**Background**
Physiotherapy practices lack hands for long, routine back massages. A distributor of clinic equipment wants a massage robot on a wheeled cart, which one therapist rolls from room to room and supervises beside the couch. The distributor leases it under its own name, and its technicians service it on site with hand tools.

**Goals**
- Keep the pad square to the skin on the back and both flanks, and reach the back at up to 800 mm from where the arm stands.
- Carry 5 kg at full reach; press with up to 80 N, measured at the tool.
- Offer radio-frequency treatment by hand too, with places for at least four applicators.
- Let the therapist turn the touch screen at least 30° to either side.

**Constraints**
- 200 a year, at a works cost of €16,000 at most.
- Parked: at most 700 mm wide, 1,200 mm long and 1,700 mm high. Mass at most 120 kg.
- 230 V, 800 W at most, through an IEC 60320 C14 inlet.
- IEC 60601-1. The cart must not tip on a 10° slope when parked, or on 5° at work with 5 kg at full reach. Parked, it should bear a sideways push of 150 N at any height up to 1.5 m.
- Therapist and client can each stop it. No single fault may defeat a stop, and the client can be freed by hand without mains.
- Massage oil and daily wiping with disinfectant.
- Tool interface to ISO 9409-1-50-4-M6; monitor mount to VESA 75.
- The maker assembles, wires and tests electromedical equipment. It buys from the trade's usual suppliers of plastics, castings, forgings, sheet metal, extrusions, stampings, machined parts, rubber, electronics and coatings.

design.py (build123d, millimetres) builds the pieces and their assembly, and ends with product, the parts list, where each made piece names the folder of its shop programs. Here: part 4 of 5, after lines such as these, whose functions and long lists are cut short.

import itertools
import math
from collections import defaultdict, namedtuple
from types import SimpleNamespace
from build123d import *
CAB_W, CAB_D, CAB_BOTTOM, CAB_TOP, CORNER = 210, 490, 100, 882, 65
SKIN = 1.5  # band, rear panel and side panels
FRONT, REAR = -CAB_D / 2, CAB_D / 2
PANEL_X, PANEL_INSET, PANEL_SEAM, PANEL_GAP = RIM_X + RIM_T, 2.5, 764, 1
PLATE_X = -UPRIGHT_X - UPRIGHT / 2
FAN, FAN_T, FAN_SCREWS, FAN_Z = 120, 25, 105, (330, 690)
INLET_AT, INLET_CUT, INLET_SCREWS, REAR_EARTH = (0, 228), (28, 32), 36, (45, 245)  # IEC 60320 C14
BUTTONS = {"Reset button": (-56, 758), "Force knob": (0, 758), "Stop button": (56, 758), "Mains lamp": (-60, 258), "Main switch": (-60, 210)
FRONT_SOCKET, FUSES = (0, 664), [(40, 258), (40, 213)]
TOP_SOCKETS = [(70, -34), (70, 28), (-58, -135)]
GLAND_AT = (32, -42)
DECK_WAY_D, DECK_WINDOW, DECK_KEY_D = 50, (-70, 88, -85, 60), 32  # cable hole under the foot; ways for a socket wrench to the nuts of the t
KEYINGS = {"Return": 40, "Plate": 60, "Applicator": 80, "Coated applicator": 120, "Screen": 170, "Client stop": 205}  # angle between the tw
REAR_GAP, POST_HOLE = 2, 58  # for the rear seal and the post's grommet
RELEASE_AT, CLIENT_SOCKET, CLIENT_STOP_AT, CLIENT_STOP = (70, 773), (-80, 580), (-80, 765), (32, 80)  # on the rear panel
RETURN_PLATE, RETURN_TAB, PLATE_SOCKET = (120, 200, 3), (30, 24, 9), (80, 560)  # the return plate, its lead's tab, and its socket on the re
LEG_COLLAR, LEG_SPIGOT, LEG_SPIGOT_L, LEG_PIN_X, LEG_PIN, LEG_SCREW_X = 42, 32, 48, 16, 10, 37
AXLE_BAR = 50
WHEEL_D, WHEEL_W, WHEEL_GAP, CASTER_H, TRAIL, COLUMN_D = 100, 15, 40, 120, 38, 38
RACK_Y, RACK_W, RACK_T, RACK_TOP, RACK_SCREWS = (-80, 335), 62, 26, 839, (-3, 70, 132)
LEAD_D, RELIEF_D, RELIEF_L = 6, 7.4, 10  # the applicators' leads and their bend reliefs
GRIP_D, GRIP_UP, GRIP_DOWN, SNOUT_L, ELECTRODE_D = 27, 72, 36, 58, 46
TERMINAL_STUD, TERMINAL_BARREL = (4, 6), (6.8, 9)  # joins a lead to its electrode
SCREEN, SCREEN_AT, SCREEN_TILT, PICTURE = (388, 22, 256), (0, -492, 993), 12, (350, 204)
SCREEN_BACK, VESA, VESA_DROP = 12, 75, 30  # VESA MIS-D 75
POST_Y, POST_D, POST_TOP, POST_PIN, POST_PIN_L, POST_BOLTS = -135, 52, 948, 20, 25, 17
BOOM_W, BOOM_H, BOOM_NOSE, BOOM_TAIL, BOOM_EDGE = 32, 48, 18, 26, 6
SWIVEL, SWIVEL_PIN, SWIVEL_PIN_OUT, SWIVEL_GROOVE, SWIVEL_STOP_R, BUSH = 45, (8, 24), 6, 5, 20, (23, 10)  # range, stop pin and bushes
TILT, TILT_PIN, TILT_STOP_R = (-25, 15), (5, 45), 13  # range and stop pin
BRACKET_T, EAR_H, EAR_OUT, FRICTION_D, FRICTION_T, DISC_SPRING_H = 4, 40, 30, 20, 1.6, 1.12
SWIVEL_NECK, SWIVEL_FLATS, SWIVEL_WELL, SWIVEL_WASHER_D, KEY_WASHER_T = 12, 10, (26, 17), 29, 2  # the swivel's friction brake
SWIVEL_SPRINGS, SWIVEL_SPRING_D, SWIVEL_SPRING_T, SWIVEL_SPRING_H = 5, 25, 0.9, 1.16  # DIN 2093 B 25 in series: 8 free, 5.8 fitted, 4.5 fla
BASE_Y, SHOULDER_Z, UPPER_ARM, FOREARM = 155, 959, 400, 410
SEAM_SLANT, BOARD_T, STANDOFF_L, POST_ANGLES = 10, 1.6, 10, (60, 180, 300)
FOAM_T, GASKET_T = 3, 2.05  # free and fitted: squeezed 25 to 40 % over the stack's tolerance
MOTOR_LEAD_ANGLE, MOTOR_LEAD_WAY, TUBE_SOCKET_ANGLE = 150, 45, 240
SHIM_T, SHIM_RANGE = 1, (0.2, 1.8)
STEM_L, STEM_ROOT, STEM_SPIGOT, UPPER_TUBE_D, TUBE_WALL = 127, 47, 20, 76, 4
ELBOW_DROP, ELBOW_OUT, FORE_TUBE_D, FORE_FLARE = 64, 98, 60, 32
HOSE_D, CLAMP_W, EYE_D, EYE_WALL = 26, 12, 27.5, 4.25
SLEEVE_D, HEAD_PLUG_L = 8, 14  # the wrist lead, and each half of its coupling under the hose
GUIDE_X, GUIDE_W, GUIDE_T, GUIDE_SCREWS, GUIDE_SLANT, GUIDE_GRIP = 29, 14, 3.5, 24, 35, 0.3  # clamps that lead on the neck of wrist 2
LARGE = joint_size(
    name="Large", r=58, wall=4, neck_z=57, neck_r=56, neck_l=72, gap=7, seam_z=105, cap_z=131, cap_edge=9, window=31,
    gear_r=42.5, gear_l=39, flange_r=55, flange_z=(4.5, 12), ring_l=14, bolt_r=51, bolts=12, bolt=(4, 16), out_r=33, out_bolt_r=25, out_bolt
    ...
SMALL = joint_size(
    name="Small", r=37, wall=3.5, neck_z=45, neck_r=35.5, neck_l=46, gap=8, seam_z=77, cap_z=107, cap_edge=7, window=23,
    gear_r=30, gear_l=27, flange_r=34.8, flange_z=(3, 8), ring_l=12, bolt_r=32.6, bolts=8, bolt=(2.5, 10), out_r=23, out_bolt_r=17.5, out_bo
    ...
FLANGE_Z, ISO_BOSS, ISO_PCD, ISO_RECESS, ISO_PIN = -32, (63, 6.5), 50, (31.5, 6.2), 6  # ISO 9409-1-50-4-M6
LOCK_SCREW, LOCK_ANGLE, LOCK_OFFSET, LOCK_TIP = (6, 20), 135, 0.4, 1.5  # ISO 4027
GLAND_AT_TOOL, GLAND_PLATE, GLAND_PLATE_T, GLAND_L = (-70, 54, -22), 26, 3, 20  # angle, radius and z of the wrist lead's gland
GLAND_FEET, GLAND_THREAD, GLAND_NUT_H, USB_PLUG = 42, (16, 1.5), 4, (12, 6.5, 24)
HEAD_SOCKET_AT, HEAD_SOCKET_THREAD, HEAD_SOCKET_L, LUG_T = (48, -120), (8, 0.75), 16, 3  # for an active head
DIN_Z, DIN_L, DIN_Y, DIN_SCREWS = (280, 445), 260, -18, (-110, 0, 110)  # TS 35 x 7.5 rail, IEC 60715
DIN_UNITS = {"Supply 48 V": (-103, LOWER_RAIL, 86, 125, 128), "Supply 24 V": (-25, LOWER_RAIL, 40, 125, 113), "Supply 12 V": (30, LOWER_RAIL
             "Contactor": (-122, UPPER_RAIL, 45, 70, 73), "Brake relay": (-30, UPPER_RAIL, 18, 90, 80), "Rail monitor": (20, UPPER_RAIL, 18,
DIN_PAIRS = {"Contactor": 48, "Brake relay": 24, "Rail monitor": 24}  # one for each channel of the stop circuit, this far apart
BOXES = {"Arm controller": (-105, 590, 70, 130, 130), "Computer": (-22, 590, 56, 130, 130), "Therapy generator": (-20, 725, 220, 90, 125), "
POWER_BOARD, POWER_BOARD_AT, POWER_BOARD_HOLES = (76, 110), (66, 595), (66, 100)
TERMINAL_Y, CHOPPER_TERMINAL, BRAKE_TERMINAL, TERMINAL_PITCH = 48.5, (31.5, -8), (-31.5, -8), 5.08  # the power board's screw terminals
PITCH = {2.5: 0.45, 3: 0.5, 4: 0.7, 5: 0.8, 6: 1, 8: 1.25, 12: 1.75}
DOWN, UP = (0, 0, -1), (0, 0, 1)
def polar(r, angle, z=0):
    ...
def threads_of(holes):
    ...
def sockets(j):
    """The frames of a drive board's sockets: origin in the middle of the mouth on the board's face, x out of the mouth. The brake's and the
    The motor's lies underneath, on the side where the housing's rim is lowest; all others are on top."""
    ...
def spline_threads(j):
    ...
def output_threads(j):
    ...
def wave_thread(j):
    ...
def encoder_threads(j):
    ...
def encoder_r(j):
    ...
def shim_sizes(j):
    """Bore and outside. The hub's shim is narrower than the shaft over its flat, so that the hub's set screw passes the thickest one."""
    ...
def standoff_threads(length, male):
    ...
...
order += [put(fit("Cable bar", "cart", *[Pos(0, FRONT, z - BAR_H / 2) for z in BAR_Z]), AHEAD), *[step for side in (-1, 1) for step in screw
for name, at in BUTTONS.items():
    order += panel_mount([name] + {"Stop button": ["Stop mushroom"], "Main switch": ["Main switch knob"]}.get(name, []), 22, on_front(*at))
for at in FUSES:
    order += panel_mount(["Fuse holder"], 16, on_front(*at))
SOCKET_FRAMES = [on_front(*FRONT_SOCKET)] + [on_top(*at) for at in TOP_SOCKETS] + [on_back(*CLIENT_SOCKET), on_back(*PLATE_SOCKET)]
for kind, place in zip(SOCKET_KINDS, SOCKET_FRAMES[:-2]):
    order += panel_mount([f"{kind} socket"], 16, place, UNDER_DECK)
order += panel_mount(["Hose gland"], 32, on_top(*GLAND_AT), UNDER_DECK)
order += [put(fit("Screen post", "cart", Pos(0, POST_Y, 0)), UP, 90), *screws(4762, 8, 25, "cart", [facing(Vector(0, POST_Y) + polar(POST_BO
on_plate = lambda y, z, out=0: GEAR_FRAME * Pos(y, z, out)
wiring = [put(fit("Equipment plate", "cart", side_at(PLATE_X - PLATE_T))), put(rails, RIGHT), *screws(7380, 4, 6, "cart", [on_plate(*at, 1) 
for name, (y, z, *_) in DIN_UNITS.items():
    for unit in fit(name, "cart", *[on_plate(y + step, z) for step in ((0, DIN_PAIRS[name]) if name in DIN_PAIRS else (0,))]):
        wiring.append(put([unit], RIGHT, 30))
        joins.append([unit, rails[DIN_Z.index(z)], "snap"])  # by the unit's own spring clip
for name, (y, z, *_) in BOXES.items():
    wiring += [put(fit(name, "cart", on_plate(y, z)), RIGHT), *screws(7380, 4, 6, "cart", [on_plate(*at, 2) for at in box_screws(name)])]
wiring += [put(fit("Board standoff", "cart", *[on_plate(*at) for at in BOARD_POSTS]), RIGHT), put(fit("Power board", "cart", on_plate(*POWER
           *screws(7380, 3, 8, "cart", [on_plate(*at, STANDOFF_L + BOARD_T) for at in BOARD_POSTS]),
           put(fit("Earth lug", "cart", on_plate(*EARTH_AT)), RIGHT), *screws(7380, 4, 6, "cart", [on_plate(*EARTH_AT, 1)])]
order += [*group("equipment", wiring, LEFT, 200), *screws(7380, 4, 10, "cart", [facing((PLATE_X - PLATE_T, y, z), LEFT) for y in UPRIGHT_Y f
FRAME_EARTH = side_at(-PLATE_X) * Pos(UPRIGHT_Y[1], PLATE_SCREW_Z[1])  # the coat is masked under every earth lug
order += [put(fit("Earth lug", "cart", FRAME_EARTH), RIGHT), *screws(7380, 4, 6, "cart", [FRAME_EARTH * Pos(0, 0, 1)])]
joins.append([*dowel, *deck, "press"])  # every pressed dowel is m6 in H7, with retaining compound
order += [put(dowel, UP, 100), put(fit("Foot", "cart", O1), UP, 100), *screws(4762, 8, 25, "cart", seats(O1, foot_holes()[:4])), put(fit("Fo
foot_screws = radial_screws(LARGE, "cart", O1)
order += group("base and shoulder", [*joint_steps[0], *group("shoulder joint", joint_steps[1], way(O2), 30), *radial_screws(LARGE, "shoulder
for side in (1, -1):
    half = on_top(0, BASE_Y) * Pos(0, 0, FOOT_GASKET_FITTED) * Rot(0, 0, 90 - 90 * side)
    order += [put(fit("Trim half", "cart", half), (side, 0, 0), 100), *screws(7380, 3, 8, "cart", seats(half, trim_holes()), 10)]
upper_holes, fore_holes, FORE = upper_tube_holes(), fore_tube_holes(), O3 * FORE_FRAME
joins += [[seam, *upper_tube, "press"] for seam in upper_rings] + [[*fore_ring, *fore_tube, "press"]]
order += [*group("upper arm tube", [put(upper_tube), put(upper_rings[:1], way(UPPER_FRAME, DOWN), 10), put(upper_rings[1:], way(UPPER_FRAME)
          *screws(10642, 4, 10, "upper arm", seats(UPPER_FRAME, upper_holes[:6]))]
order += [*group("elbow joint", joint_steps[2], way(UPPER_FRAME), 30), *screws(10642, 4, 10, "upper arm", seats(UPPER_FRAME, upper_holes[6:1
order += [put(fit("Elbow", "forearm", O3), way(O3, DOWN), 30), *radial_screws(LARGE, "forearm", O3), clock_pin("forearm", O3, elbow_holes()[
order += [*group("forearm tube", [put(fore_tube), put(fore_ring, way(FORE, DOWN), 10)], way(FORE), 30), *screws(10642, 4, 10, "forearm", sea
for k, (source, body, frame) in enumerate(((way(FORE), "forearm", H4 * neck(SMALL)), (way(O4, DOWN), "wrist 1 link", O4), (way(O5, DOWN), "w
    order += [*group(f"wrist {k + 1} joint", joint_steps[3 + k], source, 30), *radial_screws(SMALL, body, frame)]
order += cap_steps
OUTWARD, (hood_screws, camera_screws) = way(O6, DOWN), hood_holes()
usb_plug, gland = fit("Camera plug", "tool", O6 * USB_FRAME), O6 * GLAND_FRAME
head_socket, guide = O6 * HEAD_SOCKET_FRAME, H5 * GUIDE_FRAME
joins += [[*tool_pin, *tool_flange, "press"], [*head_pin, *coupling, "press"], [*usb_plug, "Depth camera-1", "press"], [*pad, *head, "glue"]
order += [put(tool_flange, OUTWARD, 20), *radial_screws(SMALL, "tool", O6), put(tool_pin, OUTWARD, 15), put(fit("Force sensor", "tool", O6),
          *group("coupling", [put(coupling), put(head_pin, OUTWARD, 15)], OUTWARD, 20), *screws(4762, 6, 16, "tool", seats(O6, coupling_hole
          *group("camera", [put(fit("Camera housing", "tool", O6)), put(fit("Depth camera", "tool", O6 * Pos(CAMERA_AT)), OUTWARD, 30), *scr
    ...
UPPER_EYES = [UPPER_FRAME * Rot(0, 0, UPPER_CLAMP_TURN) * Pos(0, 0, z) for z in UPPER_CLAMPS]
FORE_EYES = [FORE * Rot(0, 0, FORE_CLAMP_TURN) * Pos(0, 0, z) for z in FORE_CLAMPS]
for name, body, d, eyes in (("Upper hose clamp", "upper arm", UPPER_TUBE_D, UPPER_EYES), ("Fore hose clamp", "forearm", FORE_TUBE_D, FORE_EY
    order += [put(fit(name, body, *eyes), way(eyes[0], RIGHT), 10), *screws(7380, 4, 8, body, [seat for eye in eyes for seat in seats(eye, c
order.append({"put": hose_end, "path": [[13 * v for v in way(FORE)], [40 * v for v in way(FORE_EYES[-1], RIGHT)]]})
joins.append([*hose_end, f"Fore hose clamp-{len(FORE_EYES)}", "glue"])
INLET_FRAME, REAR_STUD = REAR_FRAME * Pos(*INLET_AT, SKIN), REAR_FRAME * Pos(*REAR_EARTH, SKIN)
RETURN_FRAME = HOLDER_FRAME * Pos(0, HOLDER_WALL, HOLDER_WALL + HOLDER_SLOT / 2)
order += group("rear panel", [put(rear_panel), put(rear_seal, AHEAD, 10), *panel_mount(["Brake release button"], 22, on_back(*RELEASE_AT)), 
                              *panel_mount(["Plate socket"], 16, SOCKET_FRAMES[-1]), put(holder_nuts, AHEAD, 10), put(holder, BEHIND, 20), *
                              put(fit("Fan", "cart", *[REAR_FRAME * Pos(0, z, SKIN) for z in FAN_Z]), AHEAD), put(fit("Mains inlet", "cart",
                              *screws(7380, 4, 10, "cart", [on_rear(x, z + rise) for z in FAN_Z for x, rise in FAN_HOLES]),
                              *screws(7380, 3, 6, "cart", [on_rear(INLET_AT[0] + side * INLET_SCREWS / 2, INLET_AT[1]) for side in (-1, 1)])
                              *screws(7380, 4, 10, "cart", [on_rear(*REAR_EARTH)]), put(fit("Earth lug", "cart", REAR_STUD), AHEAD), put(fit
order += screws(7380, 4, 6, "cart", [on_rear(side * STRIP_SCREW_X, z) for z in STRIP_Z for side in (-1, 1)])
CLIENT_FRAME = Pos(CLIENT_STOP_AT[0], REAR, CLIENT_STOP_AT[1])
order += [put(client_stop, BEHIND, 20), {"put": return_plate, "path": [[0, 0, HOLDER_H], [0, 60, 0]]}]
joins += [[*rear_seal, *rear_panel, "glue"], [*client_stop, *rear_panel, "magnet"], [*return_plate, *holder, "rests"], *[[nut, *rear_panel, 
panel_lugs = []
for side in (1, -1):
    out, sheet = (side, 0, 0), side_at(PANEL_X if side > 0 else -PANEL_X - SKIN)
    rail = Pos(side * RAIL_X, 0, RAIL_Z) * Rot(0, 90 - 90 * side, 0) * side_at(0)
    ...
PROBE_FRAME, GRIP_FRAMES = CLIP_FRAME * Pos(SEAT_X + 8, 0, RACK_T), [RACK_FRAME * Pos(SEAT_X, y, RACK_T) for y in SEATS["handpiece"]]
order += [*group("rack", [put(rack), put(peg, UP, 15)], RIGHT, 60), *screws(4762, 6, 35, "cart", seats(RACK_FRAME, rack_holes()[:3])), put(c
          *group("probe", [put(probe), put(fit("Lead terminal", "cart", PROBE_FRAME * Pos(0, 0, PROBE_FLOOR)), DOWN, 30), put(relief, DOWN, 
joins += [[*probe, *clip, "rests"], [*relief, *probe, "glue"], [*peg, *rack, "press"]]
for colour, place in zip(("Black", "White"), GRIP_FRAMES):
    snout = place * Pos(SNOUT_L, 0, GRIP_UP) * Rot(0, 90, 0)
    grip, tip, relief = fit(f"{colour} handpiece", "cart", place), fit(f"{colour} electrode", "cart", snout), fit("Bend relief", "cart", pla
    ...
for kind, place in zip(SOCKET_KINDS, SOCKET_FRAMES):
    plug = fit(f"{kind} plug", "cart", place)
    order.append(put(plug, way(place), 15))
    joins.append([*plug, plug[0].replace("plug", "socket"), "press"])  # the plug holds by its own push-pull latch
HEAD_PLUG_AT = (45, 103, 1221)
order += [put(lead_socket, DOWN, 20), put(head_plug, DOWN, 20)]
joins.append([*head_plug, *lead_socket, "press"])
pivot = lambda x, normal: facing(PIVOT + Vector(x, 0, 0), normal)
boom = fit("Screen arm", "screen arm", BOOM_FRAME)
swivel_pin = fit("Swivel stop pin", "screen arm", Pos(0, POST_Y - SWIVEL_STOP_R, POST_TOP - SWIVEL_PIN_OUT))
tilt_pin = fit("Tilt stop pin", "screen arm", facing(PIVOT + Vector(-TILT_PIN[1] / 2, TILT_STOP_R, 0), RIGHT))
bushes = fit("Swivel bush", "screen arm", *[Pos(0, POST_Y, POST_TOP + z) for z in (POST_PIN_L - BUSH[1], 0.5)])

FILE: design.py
joins += [[pressed, *boom, "press"] for pressed in swivel_pin + bushes] + [[*tilt_pin, *boom, "glue"]]  # retaining compound
stops = [{"joint": "screen swivel", "at": end, "between": ["Screen post-1", *swivel_pin]} for end in (-SWIVEL, SWIVEL)] + [{"joint": "screen tilt", "at": end, "between": ["Tilt bracket-1", *tilt_pin]} for end in TILT]
on_post = lambda name, z: fit(name, "cart", Pos(0, POST_Y, z))
thrust_washer, brake_washer = on_post("Swivel thrust washer", POST_SHOULDER), on_post("Swivel friction washer", WELL_Z)
swivel_springs = [fit("Swivel spring", "cart", Pos(0, POST_Y, SPRINGS_Z + (k + k % 2) * SWIVEL_SPRING_H) * Rot(180 * (k % 2), 0, 0)) for k in range(SWIVEL_SPRINGS)]
# 760 N on both washers hold 4.9 N m; with the sizes 0.4 off either way 660 to 860 N, and with 0.4 of wear besides still 540 N and 3.5 N m. The screen on a slope of 10 degrees asks 1.5
order += [put(thrust_washer, UP, 50), *group("screen arm", [put(boom), put(bushes[:1], DOWN, 40), put(bushes[1:], DOWN, 20), put(swivel_pin, DOWN, 25)], UP, 50), put(brake_washer, UP, 20),
          put(on_post("Swivel key washer", WELL_Z + FRICTION_T), UP, 20), *[put(spring, UP, 20) for spring in swivel_springs],
          put(on_post("Swivel washer", POST_END), UP, 15), *screws(7380, 6, 12, "cart", [Pos(0, POST_Y, POST_END + 1.6)], 5, name="Swivel screw")]
CORD_Z, CORD_Y = POST_TOP + BOOM_CHANNEL[3] - 7, (-240, -340)
cord_grips = fit("Cord grip", "screen arm", *[Pos(0, y, CORD_Z) for y in CORD_Y])
order.append(put(cord_grips, DOWN, 35))
joins += [[grip, *boom, "glue"] for grip in cord_grips]
washers = fit("Friction washer", "screen", pivot(BOOM_W / 2, RIGHT), pivot(-BOOM_W / 2, LEFT))
order += [put(washers[:1], RIGHT), put(washers[1:], LEFT),
          *group("screen", [put(fit("Screen", "screen", SCREEN_FRAME) + fit("Screen glass", "screen", SCREEN_FRAME)), put(fit("Tilt bracket", "screen", BRACKET_FRAME), way(BRACKET_FRAME)),
                            *screws(7380, 4, 12, "screen", [BRACKET_FRAME * Pos(*at, BRACKET_T) for at in VESA_HOLES], name="Screen screw")], AHEAD, 60),
          *screws(4762, 8, 55, "screen", [pivot(EAR_X + BRACKET_T, RIGHT)]), put(fit("Disc spring", "screen", pivot(-EAR_X - BRACKET_T, LEFT)), LEFT, 20),
          put(fit("Pivot nut", "screen", pivot(-EAR_X - BRACKET_T - DISC_SPRING_H, LEFT)), LEFT, 20), put(tilt_pin, RIGHT, 50)]
joints += [{"name": "screen swivel", "type": "hinge", "on": "cart", "moves": "screen arm", "at": [0, POST_Y, POST_TOP + POST_PIN_L / 2], "axis": UP, "range": [-SWIVEL, SWIVEL], "holds_by": brake_washer + boom},
           {"name": "screen tilt", "type": "hinge", "on": "screen arm", "moves": "screen", "at": list(PIVOT), "axis": RIGHT, "range": TILT, "holds_by": washers[:1] + boom}]

# ================================================================ cables
# Rails
#   230 V 4 A: inlet with filter, a fuse in each core, two-pole main switch, terminal block; from there the three supplies and the therapy generator.
#   Earth: from the inlet to a stud on the rear panel and one on the equipment plate, on to the terminal block, and from there to the frame and to a stud on each side cover.
#   48 V 10 A (15 A peak): Supply 48 V, both contactors in series, power board (15 A fuse, storage, chopper), then from drive board to drive board through the hollow shafts.
#     Large boards: XT30, 15 A, on 1.5 mm2. Wrists: two contacts of 6.5 A and two wires of 0.5 mm2 for each pole. The chopper's resistor is screwed on the equipment plate.
#   48 V 0.75 A for the brakes, from the motors' rail behind both contactors and the 15 A fuse: power board (1 A fuse, J4), both brake relays in series, then lines A (base and wrists)
#     and B (shoulder and elbow) and their return through all boards. Each line has a contact of its own in each relay. So no brake is held open while the drives are dead.
#   24 V 5 A: Supply 24 V to the safety relay, the arm controller, both fans and the mains lamp.   12 V 10 A: Supply 12 V to the computer, which feeds the screen and, with 5 V, the camera.
# Each joint: the motor on its drive board's three half bridges, by three leads to J3; the brake by two leads to J4, whose plug is pinned for line A or B; the dual encoder by four leads (3.3 V, 0 V, clock, data) to J7.
# CAN runs beside the 48 V wires from the arm controller through all six boards to the force sensor; a 0.5 mm2 wire ties the controller's CAN ground to the arm's 0 V, at J2 of the power board.
#   The force knob is an analogue input of the arm controller.
# The stop button and the client's stop switch (two channels each, in series), the resistor's thermal switch, the release button's break contact and the reset button are inputs of the safety relay.
#   Each of its two channels drops one contactor and one brake relay, and it disables the therapy generator: the brakes close without any software, whatever the motors feed back.
#   Each brake relay's coil is also in series with a rail monitor of its own, which drops it under 40 V (a blown fuse, a tripped supply), and with an output of the arm controller, which opens the brakes once all drives hold.
#   The break contacts of both contactors, both brake relays and both rail monitors are in series in the feedback loop: if one sticks, the other channel still stops the arm, and the safety relay takes no reset.
# The battery is charged by Supply 48 V and feeds only the release button. While that is held it feeds line A behind the open relays, with or without mains: the head tilts and swings off the client by hand,
#   and shoulder and elbow stay braked.
# Computer: Ethernet to the arm controller, a serial line to the generator, USB through the hose to the camera, one lead to the screen.
# Generator: one lead to each applicator's socket, and one through the hose and the wrist lead to the socket for an active head. The current returns through the plate, by one core from each half:
#   0.7 A give 3 mA/cm2 there, against 43 under an applicator. Unless skin bridges the halves, the generator gives only the probe's 0.15 A.
# Wires through a cable tube or lead bush are threaded with their contacts on, and then clicked into their plug's shell.
# In the arm the wires share a braided PTFE sleeve, and in the cabinet they are tied into a loom every 100 mm; sleeve and ties are left out
cables = []
RED, DARK, BROWN, BLUE, EARTH, SIGNAL = "#c0281e plastic", "#151515 plastic", "#6b4226 plastic", "#2a55a8 plastic", "#7fae2b plastic", "#9a9b9c plastic"
BRAKE_LINE, PALE = "#d9822b plastic", "#cfcbc2 plastic"
BEND = 3.4  # radius of a laid wire's bends, in diameters


def through(body, at, heading):
    return [body, [round(v, 2) for v in at], [round(v, 4) for v in heading.normalized()]]


def laid(d, finish, corners):
    """Straight runs and round bends through (body, point) or (body, point, radius)."""
    points = [Vector(c[1]) for c in corners]
    legs = [(b - a).normalized() for a, b in itertools.pairwise(points)]
    course = [through(corners[0][0], points[0], legs[0])]
    for (body, _, *radius), at, before, after in zip(corners[1:], points[1:], legs, legs[1:]):
        reach = (radius[0] if radius else BEND * d) * math.tan(math.radians(before.get_angle(after)) / 2)
        course += [through(body, at - before * reach, before), through(body, at + after * reach, after)] if reach > 0.3 else [through(body, at, before + after)]
    cables.append({"d": d, "finish": finish, "through": course + [through(corners[-1][0], points[-1], legs[-1])]})
    return cables[-1]["through"]


def hung(d, finish, points):
    """A free curve through (body, point) or (body, point, direction)."""
    at = [Vector(p[1]) for p in points]
    heading = lambda k: Vector(points[k][2]) if len(points[k]) > 2 else (at[k + 1] - at[k]).normalized() + (at[k] - at[k - 1]).normalized()
    cables.append({"d": d, "finish": finish, "through": [through(p[0], at[k], heading(k)) for k, p in enumerate(points)]})
    return cables[-1]["through"]


# ---------------------------------------------------------------- in the arm: 0 V and 48 V, each twice in the wrist, the CAN pair and the brakes' lines, in two rows
CORES, SINGLE_CORES, SIGNAL_D = (DARK, DARK, RED, RED, SIGNAL, BRAKE_LINE), (1, 2, 4, 5), 1.8


def in_bundle(j, core):
    return (0.5 - core % 2) * j.wire, (core - 2.5) * 0.6 * j.wire


def board_end(axis, socket, core):
    """One core's way from a socket of a drive board until it has left the joint, through the cable tube or the neck."""
    _, j, _, H, link, O, output, _ = AXES[axis]
    board, height, (row, beside) = H * Pos(0, 0, j.board_z + BOARD_T), j.pin_height, in_bundle(j, core)
    pin, frame = j.bus_pins[core // 2] + (core % 2 - 0.5) * (2 if core < 4 else 4), board * sockets(j)[socket]
    contact = (link, spot(frame, -j.plug_l if j is LARGE and core < 4 else -j.plug_l / 2, pin, height))
    if socket == "tube":
        return [contact, (link, spot(frame, j.tube_mouth + row, beside, height + 2)), (link, spot(frame, j.tube_mouth + row, beside, -14)), (output, spot(O, row, beside, j.tube_z[0] + 4))]
    gap = (j.gear_r + j.r - j.wall) / 2
    return [contact, (link, spot(board, gap, 0.85 * pin, height + 1)), (link, spot(H, gap - 0.8 * row, beside, j.neck_z - row))]


POWER_FRAME = on_plate(*POWER_BOARD_AT, STANDOFF_L + BOARD_T)


def on_unit(name, edge, along, copy=0):
    """A terminal in the upper (1) or lower (-1) edge of a unit on the equipment plate."""
    y, z, _, height, depth = (DIN_UNITS | BOXES)[name]
    x, y = PLATE_X + depth - 14, y + along + copy * DIN_PAIRS.get(name, 0)
    return [(x, y, z + edge * height / 2), (x, y, z + edge * (height / 2 + 11))]


for core, finish in enumerate(CORES):
    gauge = lambda j: j.wire if core < 4 else SIGNAL_D
    if core in SINGLE_CORES:
        row, beside = in_bundle(LARGE, core)
        if core < 4:
            pole = (1.5 - core) * TERMINAL_PITCH
            source = [spot(POWER_FRAME, pole, TERMINAL_Y + 5, 5), spot(POWER_FRAME, pole, 66 + 4 * core, 5), (row, BASE_Y + beside, POWER_BOARD_AT[1] + 66 + 4 * core)]
        elif core == 4:
            terminal, (x, y, z) = on_unit("Arm controller", 1, 20)
            source = [terminal, (x, y, z), (row, BASE_Y - 30, z), (row, BASE_Y + beside, z + 35)]
        else:
            terminal, (x, y, z) = on_unit("Brake relay", 1, 6, 1)
            source = [terminal, (x, y, z + 12), (x, BASE_Y + beside, z + 12), (row, BASE_Y + beside, z + 60)]
        laid(gauge(LARGE), finish, [("cart", at) for at in source] + board_end(0, "tube", core)[::-1])
        laid(gauge(LARGE), finish, board_end(0, "neck", core) + board_end(1, "tube", core)[::-1])
        laid(gauge(LARGE), finish, board_end(1, "neck", core) + board_end(2, "neck", core)[::-1])
    row, beside = in_bundle(LARGE, core)
    laid(gauge(SMALL), finish, board_end(2, "tube", core) + [("forearm", spot(FORE, -row, beside, row), 40)] + board_end(3, "neck", core)[::-1])
    for axis in (3, 4):
        laid(gauge(SMALL), finish, board_end(axis, "tube", core) + board_end(axis + 1, "neck", core)[::-1])
    if core in SINGLE_CORES[:3]:
        laid(gauge(SMALL), finish, board_end(5, "tube", core) + [("tool", spot(O6, *in_bundle(SMALL, core), FLANGE_Z + 3))])
for _, j, _, H, link, *_ in AXES:
    under, pitch, height = H * Pos(0, 0, j.board_z), j.motor_pitch, j.pin_height
    for phase, finish in enumerate((BROWN, DARK, BLUE)):
        x, y, _ = Vector(polar(j.post_r, MOTOR_LEAD_ANGLE)) + polar(0.6 * j.wire, MOTOR_LEAD_WAY - 120 + 120 * phase)
        laid(j.wire, finish, [(link, spot(H, x, y, j.stator_z + j.stator_l)), (link, spot(under, x, y, -height - 0.3)), (link, spot(under * sockets(j)["motor"], -j.plug_l / 2, (1 - phase) * pitch, -height))])
    # the brake's two leads and the encoder's four come up past the board's flat, and drop into their sockets
    low, high = j.brake_top + 5, j.board_z + BOARD_T + 8.5
    for pole, finish in enumerate((RED, DARK, RED, DARK, SIGNAL, SIGNAL)):
        if pole < 2:
            step, (x, y), beside = 1.2 * (pole - 0.5), j.brake_socket, 0.36
            start = [(j.post_r + 1, step - j.post_r / 4, z) for z in (j.brake_top, low)]
        else:
            step, (x, y, _), beside = 1.2 * (pole - 3.5), polar(*j.encoder_socket), 0.48
            start = [polar(encoder_r(j), math.degrees(step / encoder_r(j)) - 10, low + 2)]
        past = (j.board_flat + 1.6, step - beside * j.board_flat)
        laid(0.9, finish, [(link, spot(H, *at)) for at in (*start, (*past, start[-1][2]), (*past, high), (x, y + step, high), (x, y + step, high - 5))])

# ---------------------------------------------------------------- in the cabinet: each end leads to a loom in front of the equipment
LOOM_X, MAINS_LOOM_X, LOOM_STEP = 50, 72, 3  # the mains wires to the supplies and the generator have a loom of their own


def on_din(name, up, along=0, copy=0):
    """A terminal in the front of a unit on a rail."""
    y, z, _, _, depth = DIN_UNITS[name]
    return [(PLATE_X + depth + 7.5, y + along + copy * DIN_PAIRS.get(name, 0), z + up)]


def on_face(name, along, up):
    """A socket in the front of a box."""
    y, z, _, _, depth = BOXES[name]
    return [(PLATE_X + depth, y + along, z + up)]


def off_board(x, y):
    """A screw terminal at a side of the power board."""
    return [spot(POWER_FRAME, x + math.copysign(out, x), y, up) for out, up in ((5, 5), (13.5, 5), (13.5, 30))]


def behind(at, depth):
    """The back of a part in the front panel."""
    return [(at[0], FRONT + depth, at[1]), (at[0], -189, at[1])]


def wires(d, finishes, first, second, loom=LOOM_X):
    """Wires side by side from one end to the other. An end is its terminal and the corners by which it gets clear."""
    for k, finish in enumerate(finishes):
        step, ends = (k - (len(finishes) - 1) / 2) * (d + 0.4), []
        for end in (first, second):
            out = (Vector(end[1]) - Vector(end[0])).normalized() if len(end) > 1 else Vector(RIGHT)
            shift = Vector(0, 0, step) if abs(out.Y) > 0.5 else Vector(0, step, 0)
            run = [Vector(at) + shift for at in end]
            ends.append(run + [Vector(loom + LOOM_STEP * (k + len(cables) % 2), run[-1].Y, run[-1].Z)])
        a, b = ends[0][-1], ends[1][-1]
        corner = [Vector(a.X, a.Y, b.Z)] if min(abs(a.Y - b.Y), abs(a.Z - b.Z)) > 2.2 * BEND * d else []
        laid(d, finish, [("cart", at) for at in ends[0] + corner + ends[1][::-1]])


MAINS, DIRECT, INLET_BACK = (BROWN, BLUE, EARTH), (RED, DARK), REAR - SKIN - 45
inlet = lambda x, z: [(x, INLET_BACK, INLET_AT[1] + z), (x, 165, INLET_AT[1] + z)]
at_switch = lambda x, z: behind((BUTTONS["Main switch"][0] + x, BUTTONS["Main switch"][1] + z), 44)
at_lug = [(PLATE_X + 2.5, EARTH_AT[0], EARTH_AT[1] - 18), (PLATE_X + 2.5, EARTH_AT[0], EARTH_AT[1] - 30)]
LOW = 192  # the mains wires' way under the supplies
for k, finish in enumerate(MAINS[:2]):
    (x, z), side = FUSES[k], 1 - 2 * k
    laid(2.6, finish, [("cart", at) for at in inlet(7 * side, -6) + [(7 * side, 165, LOW), (7 * side, -160, LOW), (x + 4, -160, z), (x + 4, FRONT + 38, z)]])
    laid(2.6, finish, [("cart", at) for at in behind((x - 4, z), 38) + at_switch(5, 5 * side)[::-1]])
    laid(2.6, finish, [("cart", at) for at in at_switch(-5, 5 * side) + [(-40, -189, LOW - 3 + 3 * side), (-40, 73 + 10 * k, LOW - 3 + 3 * side), (-40, 73 + 10 * k, 250)]])
wires(2.6, [EARTH], inlet(0, 6), at_lug)
laid(2.6, EARTH, [("cart", at) for at in inlet(3, 6) + [(REAR_EARTH[0], 165, 205), spot(REAR_STUD, 0, -40, 2.5), spot(REAR_STUD, 0, -18, 2.5)]])
wires(2.6, [EARTH], at_lug, on_unit("Terminal block", 1, -18))
for k, lug in enumerate([FRAME_EARTH] + panel_lugs):  # long enough to lift a cover off
    end, bend = Vector(spot(lug, 0, -18, 2.5)), Vector(spot(lug, 0, -36, 2.5))
    x, y, z = math.copysign(PANEL_X - 4, end.X), max(bend.Y, 160), 258 + 10 * k
    laid(2.6, EARTH, [("cart", at) for at in ((PLATE_X + 40, 108, z), (PLATE_X + 40, y, z), (x, y, z), (x, y, bend.Z - 30), bend, end)])
for k, name in enumerate(("Supply 48 V", "Supply 24 V", "Supply 12 V")):
    wires(2.2, MAINS, [(PLATE_X + 55.5, 68 + 12 * k, 265)], on_unit(name, -1, 0), MAINS_LOOM_X)
wires(2.2, MAINS, [(PLATE_X + 55.5, 98, 295)], on_face("Therapy generator", 95, -25), MAINS_LOOM_X)
wires(3, DIRECT, on_unit("Supply 48 V", 1, -27), on_unit("Contactor", -1, -8))
wires(3, DIRECT, on_unit("Contactor", 1, 8), on_unit("Contactor", 1, -12, 1))
for core, finish in enumerate(DIRECT):
    terminal = [spot(POWER_FRAME, (core - 0.5) * TERMINAL_PITCH, -TERMINAL_Y - drop, 5) for drop in (5, 35)]
    wires(3, [finish], on_unit("Contactor", -1, 8 + 5 * core, 1), terminal)
    (x, y), (face,) = CHOPPER_TERMINAL, on_face("Braking resistor", 8 * core - 12, -60)
    laid(2.2, RED, [("cart", at) for at in (*off_board(x, y + (core - 0.5) * TERMINAL_PITCH), (PLATE_X + 42, 150, face[2] + 3 * core), (PLATE_X + 42, *face[1:]), face)])
    wires(1.6, [finish], off_board(BRAKE_TERMINAL[0], BRAKE_TERMINAL[1] + (0.5 - core) * TERMINAL_PITCH), on_unit("Brake relay", 1, 4 * core - 2))
SAFETY = lambda up, column=0: on_din("Safety relay", up, 15 * column)
at_fan = lambda z: [(FAN / 2 - 30, REAR - SKIN - FAN_T, z - FAN / 2 + 5), (FAN / 2 - 30, 185, z - FAN / 2 + 5)]
for k, load in enumerate((behind(BUTTONS["Mains lamp"], 36), SAFETY(-40), on_face("Arm controller", 20, -45), *map(at_fan, FAN_Z))):
    wires(1.6, DIRECT, on_unit("Supply 24 V", 1, 7 * k - 14), load)
for k in range(2):
    wires(1.6, DIRECT, SAFETY(-25 + 12 * k), on_din("Contactor", 10 + 12 * k, 0, k))
    x, z = BUTTONS["Stop button"]
    wires(1.6, (SIGNAL, SIGNAL), SAFETY(10 + 10 * k), [(x - 5, FRONT + 44, z - 5 + 10 * k), (x - 22, -160, z - 5 + 10 * k)])
in_back = lambda at, depth: [(at[0], REAR - depth, at[1]), (at[0], 180, at[1])]
at_release = lambda up: [(RELEASE_AT[0], REAR - 40, RELEASE_AT[1] + up), (RELEASE_AT[0], 180 - 2 * up, RELEASE_AT[1] + up)]
wires(1.6, (BRAKE_LINE, BRAKE_LINE, DARK), on_unit("Brake relay", -1, 0), on_unit("Brake relay", -1, 0, 1))
for k in range(2):
    wires(1.6, DIRECT, on_din("Brake relay", 40 - 6 * k), on_din("Rail monitor", 40 - 6 * k, 0, k))
    # one channel's coil: from the safety relay through the rail monitor and the controller's output, and back
    coil = [SAFETY(-40 + 6 * k, -1), on_din("Rail monitor", 16 - 6 * k, -3, k), on_din("Rail monitor", 16 - 6 * k, 3, k), on_face("Arm controller", 8, -36 + 6 * k),
            on_face("Arm controller", 14, -36 + 6 * k), on_din("Brake relay", -8 - 6 * k, -3, k), on_din("Brake relay", -8 - 6 * k, 3, k), SAFETY(-8 - 6 * k, -1)]
    for first, second in zip(coil[::2], coil[1::2]):
        wires(1.6, [RED], first, second)
feedback = [SAFETY(-27, 1), *[on_din(name, -27, along, k) for name in DIN_PAIRS for k in range(2) for along in (-4, 4)], SAFETY(-27, -1)]
for first, second in zip(feedback[::2], feedback[1::2]):
    wires(1.6, [SIGNAL], first, second, LOOM_X - 6 * (first != feedback[0]))
wires(1.6, DIRECT, on_unit("Supply 48 V", 1, 0), on_face("Brake backup", -12, -40))
wires(1.6, DIRECT, on_face("Brake backup", 0, 40), at_release(0))
wires(1.6, (BRAKE_LINE, DARK), at_release(-5), on_unit("Brake relay", 1, -3, 1))
wires(1.6, (SIGNAL, SIGNAL), at_release(5), SAFETY(20, 1))
wires(1.6, (SIGNAL, SIGNAL), on_face("Braking resistor", 15, -45), SAFETY(-6, 1))
wires(4, [SIGNAL], SAFETY(46, 1), in_back(CLIENT_SOCKET, 24))
wires(1.6, (SIGNAL, SIGNAL), SAFETY(30), behind(BUTTONS["Reset button"], 40))
wires(1.6, (SIGNAL, SIGNAL), SAFETY(0), on_face("Arm controller", 0, -20))
wires(3.5, [SIGNAL], SAFETY(38), on_face("Therapy generator", -95, -25), LOOM_X + 15)  # sheathed
wires(1.6, (RED, SIGNAL, DARK), on_face("Arm controller", -22, 45), behind(BUTTONS["Force knob"], 36))
wires(2.2, DIRECT, on_unit("Supply 12 V", 1, 15), on_face("Computer", 15, -45))
wires(3.5, [BLUE], on_face("Arm controller", 20, 10), on_face("Computer", -15, 10), LOOM_X + 5)
wires(3, [SIGNAL], on_face("Computer", -15, 50), on_face("Therapy generator", -17, -25), LOOM_X + 5)
wires(3, [DARK], on_face("Therapy generator", -70, 20), behind(FRONT_SOCKET, 24))
wires(3, (DARK, DARK), on_face("Therapy generator", 75, 20), in_back(PLATE_SOCKET, 24)[:1] + [(PLATE_SOCKET[0], 160, PLATE_SOCKET[1])])
can_ground, (x, y, z) = on_unit("Arm controller", 1, 15)
arm_ground = spot(POWER_FRAME, TERMINAL_PITCH / 2, TERMINAL_Y + 5, 3)  # in a twin ferrule with the arm's 0 V wire
laid(1.6, DARK, [("cart", at) for at in (can_ground, (x, y, z + 6), (*arm_ground[:2], z + 6), arm_ground)])
GENERATOR_TOP = BOXES["Therapy generator"][1] + BOXES["Therapy generator"][3] / 2
for (x, y), via in zip(TOP_SOCKETS, (-26, 20)):
    laid(3, DARK, [("cart", at) for at in ((20, via, GENERATOR_TOP), (20, via, 815), (x, y, 842), (x, y, CAB_TOP - 24))])
(x, y), (screen_port,), (camera_port,) = TOP_SOCKETS[2], on_face("Computer", 0, 35), on_face("Computer", 18, 25)

laid(5, DARK, [("cart", at) for at in (screen_port, (64, *screen_port[1:]), (64, -22, 720), (48, -14, 775), (48, -14, 845), (x, -75, 834), (x, y, 834), (x, y, CAB_TOP - 24))])
camera_lead = laid(3.5, DARK, [("cart", at) for at in (camera_port, (70, *camera_port[1:]), (70, -4, 720), (40, -2, 785), (40, -2, 820), (*GLAND_AT, 850), (*GLAND_AT, CAB_TOP))])
head_lead = laid(3, PALE, [("cart", at) for at in ((GLAND_AT[0] - 6, GLAND_AT[1], GENERATOR_TOP), (GLAND_AT[0] - 6, GLAND_AT[1], CAB_TOP))])

# ---------------------------------------------------------------- outside
on_cart = lambda *points: [("cart", at) for at in points]
plug_end = lambda k: ("cart", spot(SOCKET_FRAMES[k], 0, 0, 48), way(SOCKET_FRAMES[k]))
into = lambda frame, z: ("cart", spot(frame, 0, 0, z), UP)
to_electrode = lambda grip: [into(grip, -GRIP_DOWN - 24), into(grip, -RACK_T), ("cart", spot(grip, -4, 0, GRIP_UP - 19), UP), ("cart", spot(grip, 15, 0, GRIP_UP), RIGHT), ("cart", spot(grip, SNOUT_L - ELECTRODE_STEM_L - TERMINAL_BARREL[1], 0, GRIP_UP), RIGHT)]
eye = lambda body, frame, d, z=0: (body, spot(frame, hose_offset(d), 0, z), way(frame))
HOSE_END = eye("forearm", FORE_EYES[1], FORE_TUBE_D, CLAMP_W / 2)
# 710 mm from the gland to the first eye, where the limits of base and shoulder ask 640
hose = hung(HOSE_D, "#77787a plastic", [("cart", (*GLAND_AT, CAB_TOP), UP), ("cart", (*GLAND_AT, CAB_TOP + 28), UP), ("cart", (-36, -66, 985), (-0.94, -0.33, 0)), ("cart", (-162, -125, 918), (-0.85, 0, -0.52)),
                                 ("cart", (-281, -19, 900), (-0.11, 0.9, 0.41)), ("upper arm", (-234, 55, 972), (0.75, 0.12, 0.65)), eye("upper arm", UPPER_EYES[0], UPPER_TUBE_D, -15), eye("upper arm", UPPER_EYES[0], UPPER_TUBE_D, 15),
                                 ("upper arm", (-150, -130, 1150), (0.2, -0.95, 0.2)), ("upper arm", (-60, -245, 1135), (0.97, -0.15, -0.2)), ("forearm", (50, -170, 1150), (0.2, 0.85, 0.45)),
                                 ("forearm", (58, -40, 1238), (-0.06, 0.95, 0.3)), eye("forearm", FORE_EYES[0], FORE_TUBE_D, -15), HOSE_END])
# The wrist lead is gripped at the hose's end, on wrist 2 and on the tool flange. Its first bow is 300 long, where wrist 1 asks 250; its loop 355, where wrists 2 and 3 ask 345.
in_guide = lambda z: ("wrist 1 link", spot(guide * GUIDE_EYE, GUIDE_GRIP / 2, 0, z), way(guide * GUIDE_EYE))
in_gland = lambda z, beside=0: ("tool", spot(gland, 0, beside, z), way(gland, DOWN))
lead_sleeve = hung(SLEEVE_D, DARK, [HOSE_END, eye("forearm", FORE_EYES[1], FORE_TUBE_D, 16), ("forearm", (12, 268, 1272)), ("wrist 1 link", (-70, 328, 1257)), ("wrist 1 link", (-120, 334, 1256), (-0.95, 0, 0.3)),
                                    ("wrist 1 link", (-136, 325, 1286), (0.25, -0.35, 0.9)), in_guide(-8), in_guide(8), ("wrist 1 link", (-68, 331, 1331), (0.85, 0.5, -0.15)),
                                    ("wrist 2 link", (6, 378, 1297)), ("wrist 2 link", (55, 403, 1338), UP), ("wrist 2 link", (15, 383, 1391)), in_gland(GLAND_L + 2), in_gland(1)])


def in_sleeve(beside):
    """The course of one of the two leads that lie side by side in the sleeve."""
    across, course = Vector(way(gland, BEHIND)), []
    for body, at, heading in lead_sleeve[::-1]:
        across = (across - Vector(heading) * across.dot(Vector(heading))).normalized()
        course.insert(0, through(body, Vector(at) + across * beside, Vector(heading)))
    return course


# both leads cross the force sensor in a slack bow: the camera's runs in one length from the computer to its plug, the generator's from the coupling under the hose to the head's socket
past_nut = lambda beside: ("tool", spot(gland, 11.5, beside, -10.5), OUTWARD)
usb = O6 * USB_FRAME
hung(3.5, DARK, [in_gland(1, 1.6), past_nut(1.6), ("tool", spot(O6, 22, -40, -62)), ("tool", spot(usb, *USB_SPOUT), way(usb, RIGHT))])
camera_lead += hose[1:-1] + in_sleeve(1.6) + cables.pop()["through"][1:]
hung(3, PALE, [in_gland(1, -1.8), past_nut(-1.8), ("tool", spot(O6, polar(46, -96, -52))), ("tool", spot(head_socket, 0, 0, -HEAD_SOCKET_L), OUTWARD)])
to_socket = cables.pop()["through"][1:]
wrist_lead = laid(3, PALE, [("forearm", Vector(HEAD_PLUG_AT) + (0, 0, rise)) for rise in (2 * HEAD_PLUG_L, 42)] + [eye("forearm", FORE_EYES[1], FORE_TUBE_D + 8, -40)[:2]])
wrist_lead += in_sleeve(-1.8) + to_socket
# the generator's lead leaves the hose through its slit, and hangs in a spare loop before the coupling
hung(3, PALE, [("forearm", (48, 62, 1259), (-0.1, 0.98, 0.15)), ("forearm", (54, 92, 1240), DOWN), ("forearm", (55, 130, 1207)), ("forearm", (52, 174, 1171)), ("forearm", (50, 150, 1134), AHEAD), ("forearm", (47, 110, 1172)), ("forearm", HEAD_PLUG_AT, UP)])
head_lead += [[body, [x - 6, y, z], heading] for body, (x, y, z), heading in hose[1:-1]] + cables.pop()["through"]
# the return plate's lead reaches the couch's far side
hung(LEAD_D, DARK, [plug_end(5), ("cart", (58, 315, 553), (-0.9, 0, -0.4)), ("cart", (35, 300, 490), DOWN), ("cart", (60, 280, 150), DOWN), ("cart", (35, 275, 120), LEFT), ("cart", (10, 275, 150), UP),
                    ("cart", (30, 268, 240), UP), ("cart", (48, 264, 650), UP), ("cart", (24, 257, 675), LEFT), ("cart", spot(RETURN_FRAME, 0, RETURN_PLATE[1] + RETURN_TAB[1] + 22, 0), DOWN),
                    ("cart", spot(RETURN_FRAME, 0, RETURN_PLATE[1] + RETURN_TAB[1], 0), DOWN)])
# the client's switch is handed to the client on a spiral lead that draws out to 2.5 m; drawn plain
hung(LEAD_D, DARK, [plug_end(4), ("cart", (-72, 322, 550), DOWN), ("cart", (-40, 300, 440), (0.8, -0.6, 0)), ("cart", (-25, 270, 560), UP), ("cart", spot(CLIENT_FRAME, 0, CLIENT_STOP[0] / 2 - 2, -25), UP), ("cart", spot(CLIENT_FRAME, 0, CLIENT_STOP[0] / 2 - 2, 0), UP)])
# the black handpiece's lead is blue as far as a splice, and black from there
hung(LEAD_D, "#2f5fc0 plastic", [plug_end(1), ("cart", (94, -32, 955), RIGHT), ("cart", (120, -24, 915), DOWN),
                            *on_cart((120, 6, 775), (122, 40, 664), (125, 101, 502), (130, 167, 350), (150, 200, 215), (225, 125, 150), (235, 55, 85), (232, 0, 85), (215, -35, 165), (190, 28, 299)), ("cart", (186, 80, 366), (0, 0.55, 0.83))])
hung(LEAD_D, DARK, [("cart", (186, 80, 366), (0, 0.55, 0.83)), *on_cart((186, 146, 471), (186, 205, 600), (186, 238, 700)), *to_electrode(GRIP_FRAMES[0])])
hung(LEAD_D, DARK, [plug_end(2), ("cart", (95, 21, 960), (0.95, -0.3, 0)), ("cart", (120, 14, 915), DOWN),
               *on_cart((120, 20, 635), (122, 14, 326), (128, 26, 215), (135, 62, 150), (136, 180, 90), (112, 300, 74), (112, 425, 98), (140, 455, 160), (172, 425, 230), (182, 372, 342), (186, 316, 484), (186, 303, 684)),
               *to_electrode(GRIP_FRAMES[1])])
hung(LEAD_D, "#b4b4b2 plastic", [plug_end(0), ("cart", (-6, -318, 635), DOWN),
                              *on_cart((-4, -315, 563), (12, -308, 493), (52, -303, 392), (98, -295, 318), (132, -250, 250), (152, -157, 190), (175, -85, 160), (200, -17, 143), (215, 10, 108), (215, -1, 59), (205, -30, 34),
                                       (196, -46, 66), (190, -40, 117), (198, -12, 247), (200, 56, 389), (194, 122, 569), (194, 158, 680)), into(PROBE_FRAME, PROBE_END - 24), into(PROBE_FRAME, PROBE_FLOOR - TERMINAL_BARREL[1])])
hung(LEAD_D, DARK, [plug_end(3), ("cart", (-82, -138, 955), (-1, -0.2, 0)), ("cart", (-108, -165, 925), (0, -0.75, -0.66)), ("cart", (-70, -195, 900), (1, 0.1, 0)),
              ("screen arm", (-12, -192, 922), (0.55, -0.4, 0.73)), ("screen arm", (0, CORD_Y[0] + 6, CORD_Z), AHEAD),
              ("screen arm", (0, CORD_Y[1] - 5, CORD_Z), AHEAD), ("screen arm", (0, -378, 918), (0, -0.6, -0.8)),
               ("screen", spot(SCREEN_FRAME, 0, SCREEN[1] + SCREEN_BACK, -90), way(SCREEN_FRAME, AHEAD))])

TREATMENT = [((-38, 59, -28, -59, 0, 50), 1.6), ((-38, 68, -21, -43, 0, 50), 0.5), ((-18, 63, -14, -41, 0, 80), 0.5), ((4, 68, -21, -43, 0, 110), 0.5),
             ((2, 84, -48, -73, -15, 120), 0.6), ((-16, 80, -41, -70, 15, 45), 0.6), ((-33, 84, -48, -71, -10, 115), 0.6), ((0, 0, 0, 0, 0, 0), 1.6)]
show = [{"move": {axis[0]: angle for axis, angle in zip(AXES, pose)}, "seconds": seconds} for pose, seconds in TREATMENT]
show[0]["move"]["screen swivel"], show[-1]["move"]["screen swivel"] = SWIVEL, 0

# ================================================================ what each piece is
def made(name, material, finish, folder=None, **more):
    pieces[name] = {"folder": folder or name.lower().replace(" ", "_").replace("-", "_"), "material": material, "finish": finish, **more}


def bought(name, what, finish, material, grams, **more):
    pieces[name] = {"bought": what, "finish": finish, "material": material, "grams": grams, **more}


def thread(male, d, pitch, z0, z1):
    return [{"male": male, "d": d, "pitch": pitch, "from": [0, 0, z0], "to": [0, 0, z1]}]


WHITE, BLACK, GREY = "#f1f0ec paint", "#1b1b1c paint", "#5d5e60 paint"
WHITE_PLASTIC, BLACK_PLASTIC, GREY_PLASTIC = "#eeede9 plastic", "#1b1b1c plastic", "#58595b plastic"
CAST, BAR, STEEL, SHEET = "aluminium A356", "aluminium 6061-T6", "mild steel S235", "steel DC01"
for names, material, finish in (
        (("Shoulder housing", "Arm housing", "Wrist housing", "Elbow"), CAST, WHITE), (("Left-hand outrigger", "Right-hand outrigger"), CAST, BLACK),
        (("Foot", "Upper arm tube", "Forearm tube"), BAR, WHITE), (("Tool flange", "Head coupling", "Head body"), BAR, "aluminium"), (("Screen arm",), BAR, GREY),
        (("Screen post", "Cable bar", "Side rail", "Rail spacer", "Rack"), BAR, BLACK),
        (("Floor plate", "Deck", "Upright", "Side rim", "Axle bar", "Rear strip", "Ballast plate", "Tilt bracket"), STEEL, BLACK), (("Band", "Rear corner", "Rear panel"), SHEET, BLACK),
        (("Side panel", "Header panel"), SHEET, WHITE), (("Equipment plate",), "aluminium 5052-H32", "aluminium"), (("Probe",), "stainless steel 316", "stainless steel"), (("Swivel key washer",), "stainless steel 304", "stainless steel"),
        (("Camera housing", "Lead bracket", "Lead guide", "Upper hose clamp", "Fore hose clamp", "Probe clip"), "PA12", WHITE_PLASTIC), (("Trim half", "Plate holder"), "PA12", BLACK_PLASTIC),
        (("Massage pad",), "silicone", "#8c8d90 rubber"), (("Foot gasket",), "rubber NBR", "black rubber"),
        (("Upper arm seam ring",), "rubber NBR", "#f1f0ec rubber"), (("Forearm seam ring",), "rubber NBR", "#b4b4b2 rubber"), (("Power board",), "FR4", "green")):
    for name in names:
        made(name, material, finish)
for colour, shell, tip in (("Black", BLACK_PLASTIC, GREY), ("White", WHITE_PLASTIC, "stainless steel")):
    made(f"{colour} handpiece", "PA12", shell, "handpiece")
    made(f"{colour} electrode", "stainless steel 316", tip, "electrode" if colour == "White" else "coated_electrode")
for j in (LARGE, SMALL):
    for name, material, finish in (("motor sleeve", BAR, "aluminium"), ("bearing shield", BAR, "aluminium"), ("output flange", BAR, "aluminium"), ("encoder hub", "stainless steel 303", "stainless steel"), ("cable tube", "stainless steel 304", "stainless steel"),
                                   ("rotor shaft", "alloy steel 42CrMo4", "steel"), ("seam ring", "rubber NBR", "#86878a rubber"), ("cap gasket", "foam", "black rubber"), ("cap", "PC-ABS", BLACK_PLASTIC), ("drive board", "FR4", "green")):
        made(f"{j.name} {name}", material, finish)
    gear = f"strain wave reducer size {j.size}, {j.build}, {2 * j.flange_r:.0f} x {j.gear_l + 1}, ratio {j.ratio}:1, hollow shaft, without input bearings, with crossed-roller output bearing and lip seal"
    motor, brake = f"frameless servo motor {2 * j.stator_r} x {j.rotor_l}, 48 V {j.watts} W, {j.motor_nm} N m", f"spring-applied brake 48 V 6 W, {j.brake_nm} N m"
    for name, grams, holes in zip(("circular spline", "flexspline", "wave generator"), j.grams["gear"], (spline_threads(j), output_threads(j), wave_thread(j))):
        bought(f"{j.name} {name}", gear, "steel", "steel", grams, threads=threads_of(holes))
    bought(f"{j.name} stator", motor, "copper", "steel", j.grams["stator"])
    bought(f"{j.name} rotor", motor, "blackened steel", "steel", j.grams["rotor"])
    bought(f"{j.name} brake", brake, "blackened steel", "steel", j.grams["brake"][0], threads=threads_of(encoder_threads(j)))
    bought(f"{j.name} brake disc", brake, "steel", "steel", j.grams["brake"][1])
    for name, grams in zip(("encoder stator", "motor encoder target", "output encoder target"), j.grams["encoder"]):
        bought(f"{j.name} {name}", f"dual absolute inductive ring encoder, 17 and 19 bit, bore {j.tube_d}, BiSS-C, 3.3 V 0.3 W", "#1f6b3a plastic", "FR4", grams)
    for name, (bore, outside, width) in (("shaft seal", j.shaft_seal), ("tube seal", j.tube_seal)):
        bought(f"{j.name} {name}", f"rotary lip seal G {bore} x {outside} x {width}", "black rubber", "rubber NBR", round(bore * width / 35, 1))
    for name, grams in zip(("outer", "inner"), j.grams["tube_bearing"]):
        bought(f"{j.name} tube bearing {name} ring", "sealed ball bearing {} 2RS, {} x {} x {}".format(j.tube_bearing_name, *j.tube_bearing), "steel", "bearing steel 100Cr6", grams)
    pieces[f"{j.name} reducer dowel"] = {"bought": "ISO2338 {}x{}".format(*j.gear_pin)}
    for name, sizes in shim_sizes(j).items():
        bought(f"{j.name} {name}", "precision shim ring {:g} x {:g}, picked from {} to {} thick in steps of 0.1".format(*sizes, *SHIM_RANGE), "stainless steel", "stainless steel 304", round((sizes[1] ** 2 - sizes[0] ** 2) / 160, 1))
    bought(f"{j.name} wave spring", f"wave spring washer for bearing {j.bearing_name}, free height 1.6, {j.preload} N at 0.8", "steel", "spring steel", 1, flexible=True)
    bought(f"{j.name} lead bush", f"silicone sleeve grommet for a {j.lead_hole} mm hole", "black rubber", "silicone", round(0.03 * j.lead_hole, 2))
    bought(f"{j.name} brake standoff", f"hexagon standoff M3 x {j.post_l}, male and female", "stainless steel", "stainless steel 303", 4, threads=standoff_threads(j.post_l, 8))
    pieces[f"{j.name} bearing outer ring"] = pieces[f"{j.name} bearing inner ring"] = {"bought": f"BEARING {j.bearing_name}"}
bought("Board standoff", f"hexagon standoff M3 x {STANDOFF_L}, male and female", "stainless steel", "stainless steel 303", 2, threads=standoff_threads(STANDOFF_L, 6))
CASTER = "twin-wheel swivel castor 100 mm, 100 kg, with total-lock pedal and M12 stem"
bought("Caster stem", CASTER, "zinc steel", "steel", 90, threads=thread(True, 12, 1.75, CASTER_H, CASTER_H + 20))
bought("Caster fork", CASTER, WHITE_PLASTIC, "PA6", 230)
bought("Caster pedal", CASTER, GREY_PLASTIC, "PA6", 20)
bought("Caster wheels", CASTER, GREY_PLASTIC, "PA6", 300)
bought("Caster hub cap", CASTER, WHITE_PLASTIC, "PA6", 20)
MONITOR, STOP, SWITCH = "touch monitor 15.6 inch, 12 V 15 W, HDMI and USB, VESA 75", "emergency stop button 22 mm, two break contacts, 24 V", "rotary main switch 22 mm, two poles, 250 V 16 A"
bought("Screen", MONITOR, "#111112 plastic", "ABS", 1700, threads=threads_of(screen_threads()))
bought("Screen glass", MONITOR, "#262627 plastic", "glass", 280)
for name, what, finish, grams, d in (("Stop button", STOP, "#e8b514 plastic", 45, 22), ("Reset button", "reset push button 22 mm, 24 V", "#e8b514 plastic", 35, 22), ("Force knob", "potentiometer with knob, 22 mm, 10 kOhm", BLACK_PLASTIC, 35, 22),
                                     ("Mains lamp", "pilot lamp 22 mm, LED 24 V 0.5 W", "#1f9a62 plastic", 20, 22), ("Main switch", SWITCH, "#c9c9c6 plastic", 60, 22), ("Fuse holder", "panel fuse holder with fuse 5 x 20, T 6.3 A 250 V", BLACK_PLASTIC, 12, 16),
                                     *[(f"{kind} socket", f"push-pull panel socket M16, keyed at {angle} degrees", "chrome", 18, 16) for kind, angle in KEYINGS.items()],
                                     ("Brake release button", "guarded push button 22 mm, momentary, 48 V 2 A", "#e8b514 plastic", 35, 22), ("Hose gland", "conduit gland M32", BLACK_PLASTIC, 30, 32)):
    bought(name, what, finish, "PA6", grams, threads=thread(True, d, 1.5 if d > 16 else 1, 0, -12))
    bought(f"Panel nut M{d}", f"panel nut M{d}", BLACK_PLASTIC, "PA6", 3, threads=thread(False, d, 1.5 if d > 16 else 1, 0, 5))
bought("Stop mushroom", STOP, "#cc2a1e plastic", "PA6", 10)
bought("Main switch knob", SWITCH, "#cc2a1e plastic", "PA6", 10)
for kind, angle in KEYINGS.items():
    bought(f"{kind} plug", f"push-pull plug, keyed at {angle} degrees", "#8c8d90 plastic" if kind == "Return" else BLACK_PLASTIC, "PA6", 20)
bought("Client stop switch", "hand-held stop switch with two break contacts, 24 V, and a magnet in its grip", "#cc2a1e plastic", "ABS", 90)
bought("Return plate", "reusable split return electrode {} x {}, 2 x 110 cm2, 2 A, moulded on a two-core lead".format(*RETURN_PLATE), "#58595b rubber", "silicone", 110)
bought("Head plug", "touch-proof latching plug, 1 kV 2 A, moulded on its lead", WHITE_PLASTIC, "PA6", 1.5)
bought("Wrist lead socket", "touch-proof in-line socket, 1 kV 2 A, moulded on its lead", WHITE_PLASTIC, "PA6", 1.5)
bought("Head socket", "touch-proof panel socket M8 x 0.75, 1 kV 2 A", WHITE_PLASTIC, "PA6", 1.5, threads=thread(True, *HEAD_SOCKET_THREAD, 0, -8))
bought("Head socket nut", "panel nut M8 x 0.75", WHITE_PLASTIC, "PA6", 0.2, threads=thread(False, *HEAD_SOCKET_THREAD, 0, 3))
bought("Head lock screw", "cone-point set screw ISO 4027 M{}x{} with a nylon locking patch".format(*LOCK_SCREW), "stainless steel", "steel", 3, threads=thread(True, LOCK_SCREW[0], PITCH[LOCK_SCREW[0]], LOCK_TIP / 2 + LOCK_SCREW[1], LOCK_SCREW[0] / 2))
bought("Camera plug", "angled USB-C plug, moulded on its lead", BLACK_PLASTIC, "PVC", 3)
bought("Lead terminal", "brass crimp terminal with an M4 stud", "brass", "brass", 3, threads=thread(True, TERMINAL_STUD[0], PITCH[TERMINAL_STUD[0]], 0, TERMINAL_STUD[1]))
bought("Fan", "fan 120 x 25, 24 V 3 W, with M4 inserts", BLACK_PLASTIC, "PBT-GF30", 160, threads=threads_of(fan_threads()))
bought("Mains inlet", "mains inlet IEC 60320 C14 with medical line filter, 250 V 10 A", BLACK_PLASTIC, "PA6", 70, threads=threads_of(inlet_threads()))
bought("DIN rail", f"DIN rail TS 35 x 7.5, {DIN_L} long", "zinc steel", "steel", 85)
bought("Bend relief", f"rubber bend relief grommet, moulded on a {LEAD_D} mm lead as its cord grip", "#58595b rubber", "rubber", 2)
bought("Cord grip", f"self-adhesive cord grip for a {LEAD_D} mm lead", BLACK_PLASTIC, "PA6", 2)
bought("Earth lug", "toothed ring terminal M4 for the earth wire", "brass", "brass", 2)
bought("Cable gland", "split cable gland M16 x 1.5 with cord grip", BLACK_PLASTIC, "PA6", 5, threads=thread(True, *GLAND_THREAD, 0, -GLAND_PLATE_T - GLAND_NUT_H))
bought("Gland nut", "gland lock nut M16 x 1.5", WHITE_PLASTIC, "PA6", 1, threads=thread(False, *GLAND_THREAD, 0, GLAND_NUT_H))
bought("Post grommet", f"rubber sleeve grommet for a {POST_HOLE} mm hole", "black rubber", "rubber NBR", 4)
bought("Rear seal", f"self-adhesive closed-cell foam tape 6 x {FOAM_T}", "black rubber", "foam", 0.5)
bought("Leg pin", f"hardened pull dowel pin ISO 8735, {LEG_PIN} x {AXLE_BAR}", "steel", "steel", 28)
bought("Deck grommet", f"rubber sleeve grommet for a {DECK_WAY_D} mm hole", "black rubber", "rubber EPDM", 7)
bought("Hose end", f"split end fitting for a {HOSE_D} mm corrugated conduit, with cord grip", WHITE_PLASTIC, "PA6", 3)
bought("Cap sealing screw", "button screw M3x8 with a captive O-ring under its head and a nylon locking patch", "blackened steel", "steel", 0.6, threads=thread(True, 3, PITCH[3], 0, -8))
bought("Screen screw", "button screw M4x12 with a nylon locking patch", "stainless steel", "steel", 1.4, threads=thread(True, 4, PITCH[4], 0, -12))
bought("Swivel screw", "button screw M6x12 with a nylon locking patch", "stainless steel", "steel", 4, threads=thread(True, 6, PITCH[6], 0, -12))
bought("Swivel washer", "large plain washer ISO 7093, 6.4 x 18 x 1.6", "stainless steel", "steel", 2.8)

bought("Swivel spring", f"disc spring {SWIVEL_SPRING_D} x {SWIVEL_NECK + 0.2} x {SWIVEL_SPRING_T}, free height 1.6, 760 N at {SWIVEL_SPRING_H}", "blackened steel", "spring steel", 2.6)
bought("Swivel thrust washer", f"fibre friction washer {POST_PIN + 0.4} x {SWIVEL_WASHER_D} x {FRICTION_T}", BLACK_PLASTIC, "phenolic laminate", 0.7)
bought("Swivel friction washer", f"fibre friction washer {SWIVEL_NECK + 0.4} x {SWIVEL_SPRING_D} x {FRICTION_T}", BLACK_PLASTIC, "phenolic laminate", 0.8)
bought("Swivel bush", f"steel-backed PTFE bush {POST_PIN} x {BUSH[0]} x {BUSH[1]}, ISO 3547", "steel", "steel", 7)
bought("Tilt stop pin", f"hardened dowel pin ISO 8734, {TILT_PIN[0]} x {TILT_PIN[1]}", "steel", "steel", 7)
bought("Friction washer", f"fibre friction washer 8.4 x {FRICTION_D} x {FRICTION_T}", BLACK_PLASTIC, "phenolic laminate", 0.6)
bought("Disc spring", "disc spring 18 x 8.2 x 1, free height 1.5, 1500 N at 1.12", "blackened steel", "spring steel", 1.6)
for name, what, finish, grams in (("Supply 48 V", "power supply 230 V to 48 V 10 A 480 W, 15 A peak, clips on a DIN rail", "aluminium", 1500), ("Supply 24 V", "power supply 230 V to 24 V 5 A 120 W, clips on a DIN rail", "aluminium", 600),
                                  ("Supply 12 V", "power supply 230 V to 12 V 10 A 120 W, clips on a DIN rail", "aluminium", 600), ("Terminal block", "terminal block for L, N and earth, 250 V 16 A, clips on a DIN rail", "#9a9b9c plastic", 150),
                                  ("Safety relay", "two-channel safety relay 24 V 3 W with six outputs, feedback loop and manual reset, clips on a DIN rail", "#e8b514 plastic", 320),
                                  ("Contactor", "contactor 48 V DC 25 A with mirror contact, coil 24 V 3 W, clips on a DIN rail", GREY_PLASTIC, 320),
                                  ("Brake relay", "relay with force-guided contacts, three make and one break, 48 V DC 2 A, coil 24 V 1 W, clips on a DIN rail", GREY_PLASTIC, 110),
                                  ("Rail monitor", "undervoltage relay, fed by the 48 V DC that it watches, 1 W, set to 40 V, with a make and a break contact, clips on a DIN rail", GREY_PLASTIC, 70),
                                  ("Brake backup", "DC backup module 48 V 1 A with fuse, charger and sealed lead battery", "aluminium", 900),
                                  ("Braking resistor", "braking resistor 4.7 Ohm 100 W in a flat aluminium case, with thermal switch", "aluminium", 400),
                                  ("Arm controller", "motion controller with CAN and Ethernet, 24 V 15 W", "blackened steel", 1100), ("Computer", "fanless computer 12 V 45 W", "aluminium", 1200),
                                  ("Therapy generator", "isolated radio-frequency therapy generator module with contact monitor for a split return plate, 230 V 200 W", "aluminium", 3200)):
    bought(name, what, finish, "aluminium" if finish in ("aluminium", "blackened steel") else "PA6", grams)
bought("Force sensor", "six-axis force and torque sensor, 400 N, 48 V 2 W, CAN", "aluminium", "aluminium", 300, threads=threads_of(sensor_threads()))
bought("Depth camera", "depth camera module, USB 5 V 2 W", BLACK_PLASTIC, "aluminium", 35, threads=threads_of(camera_threads()))
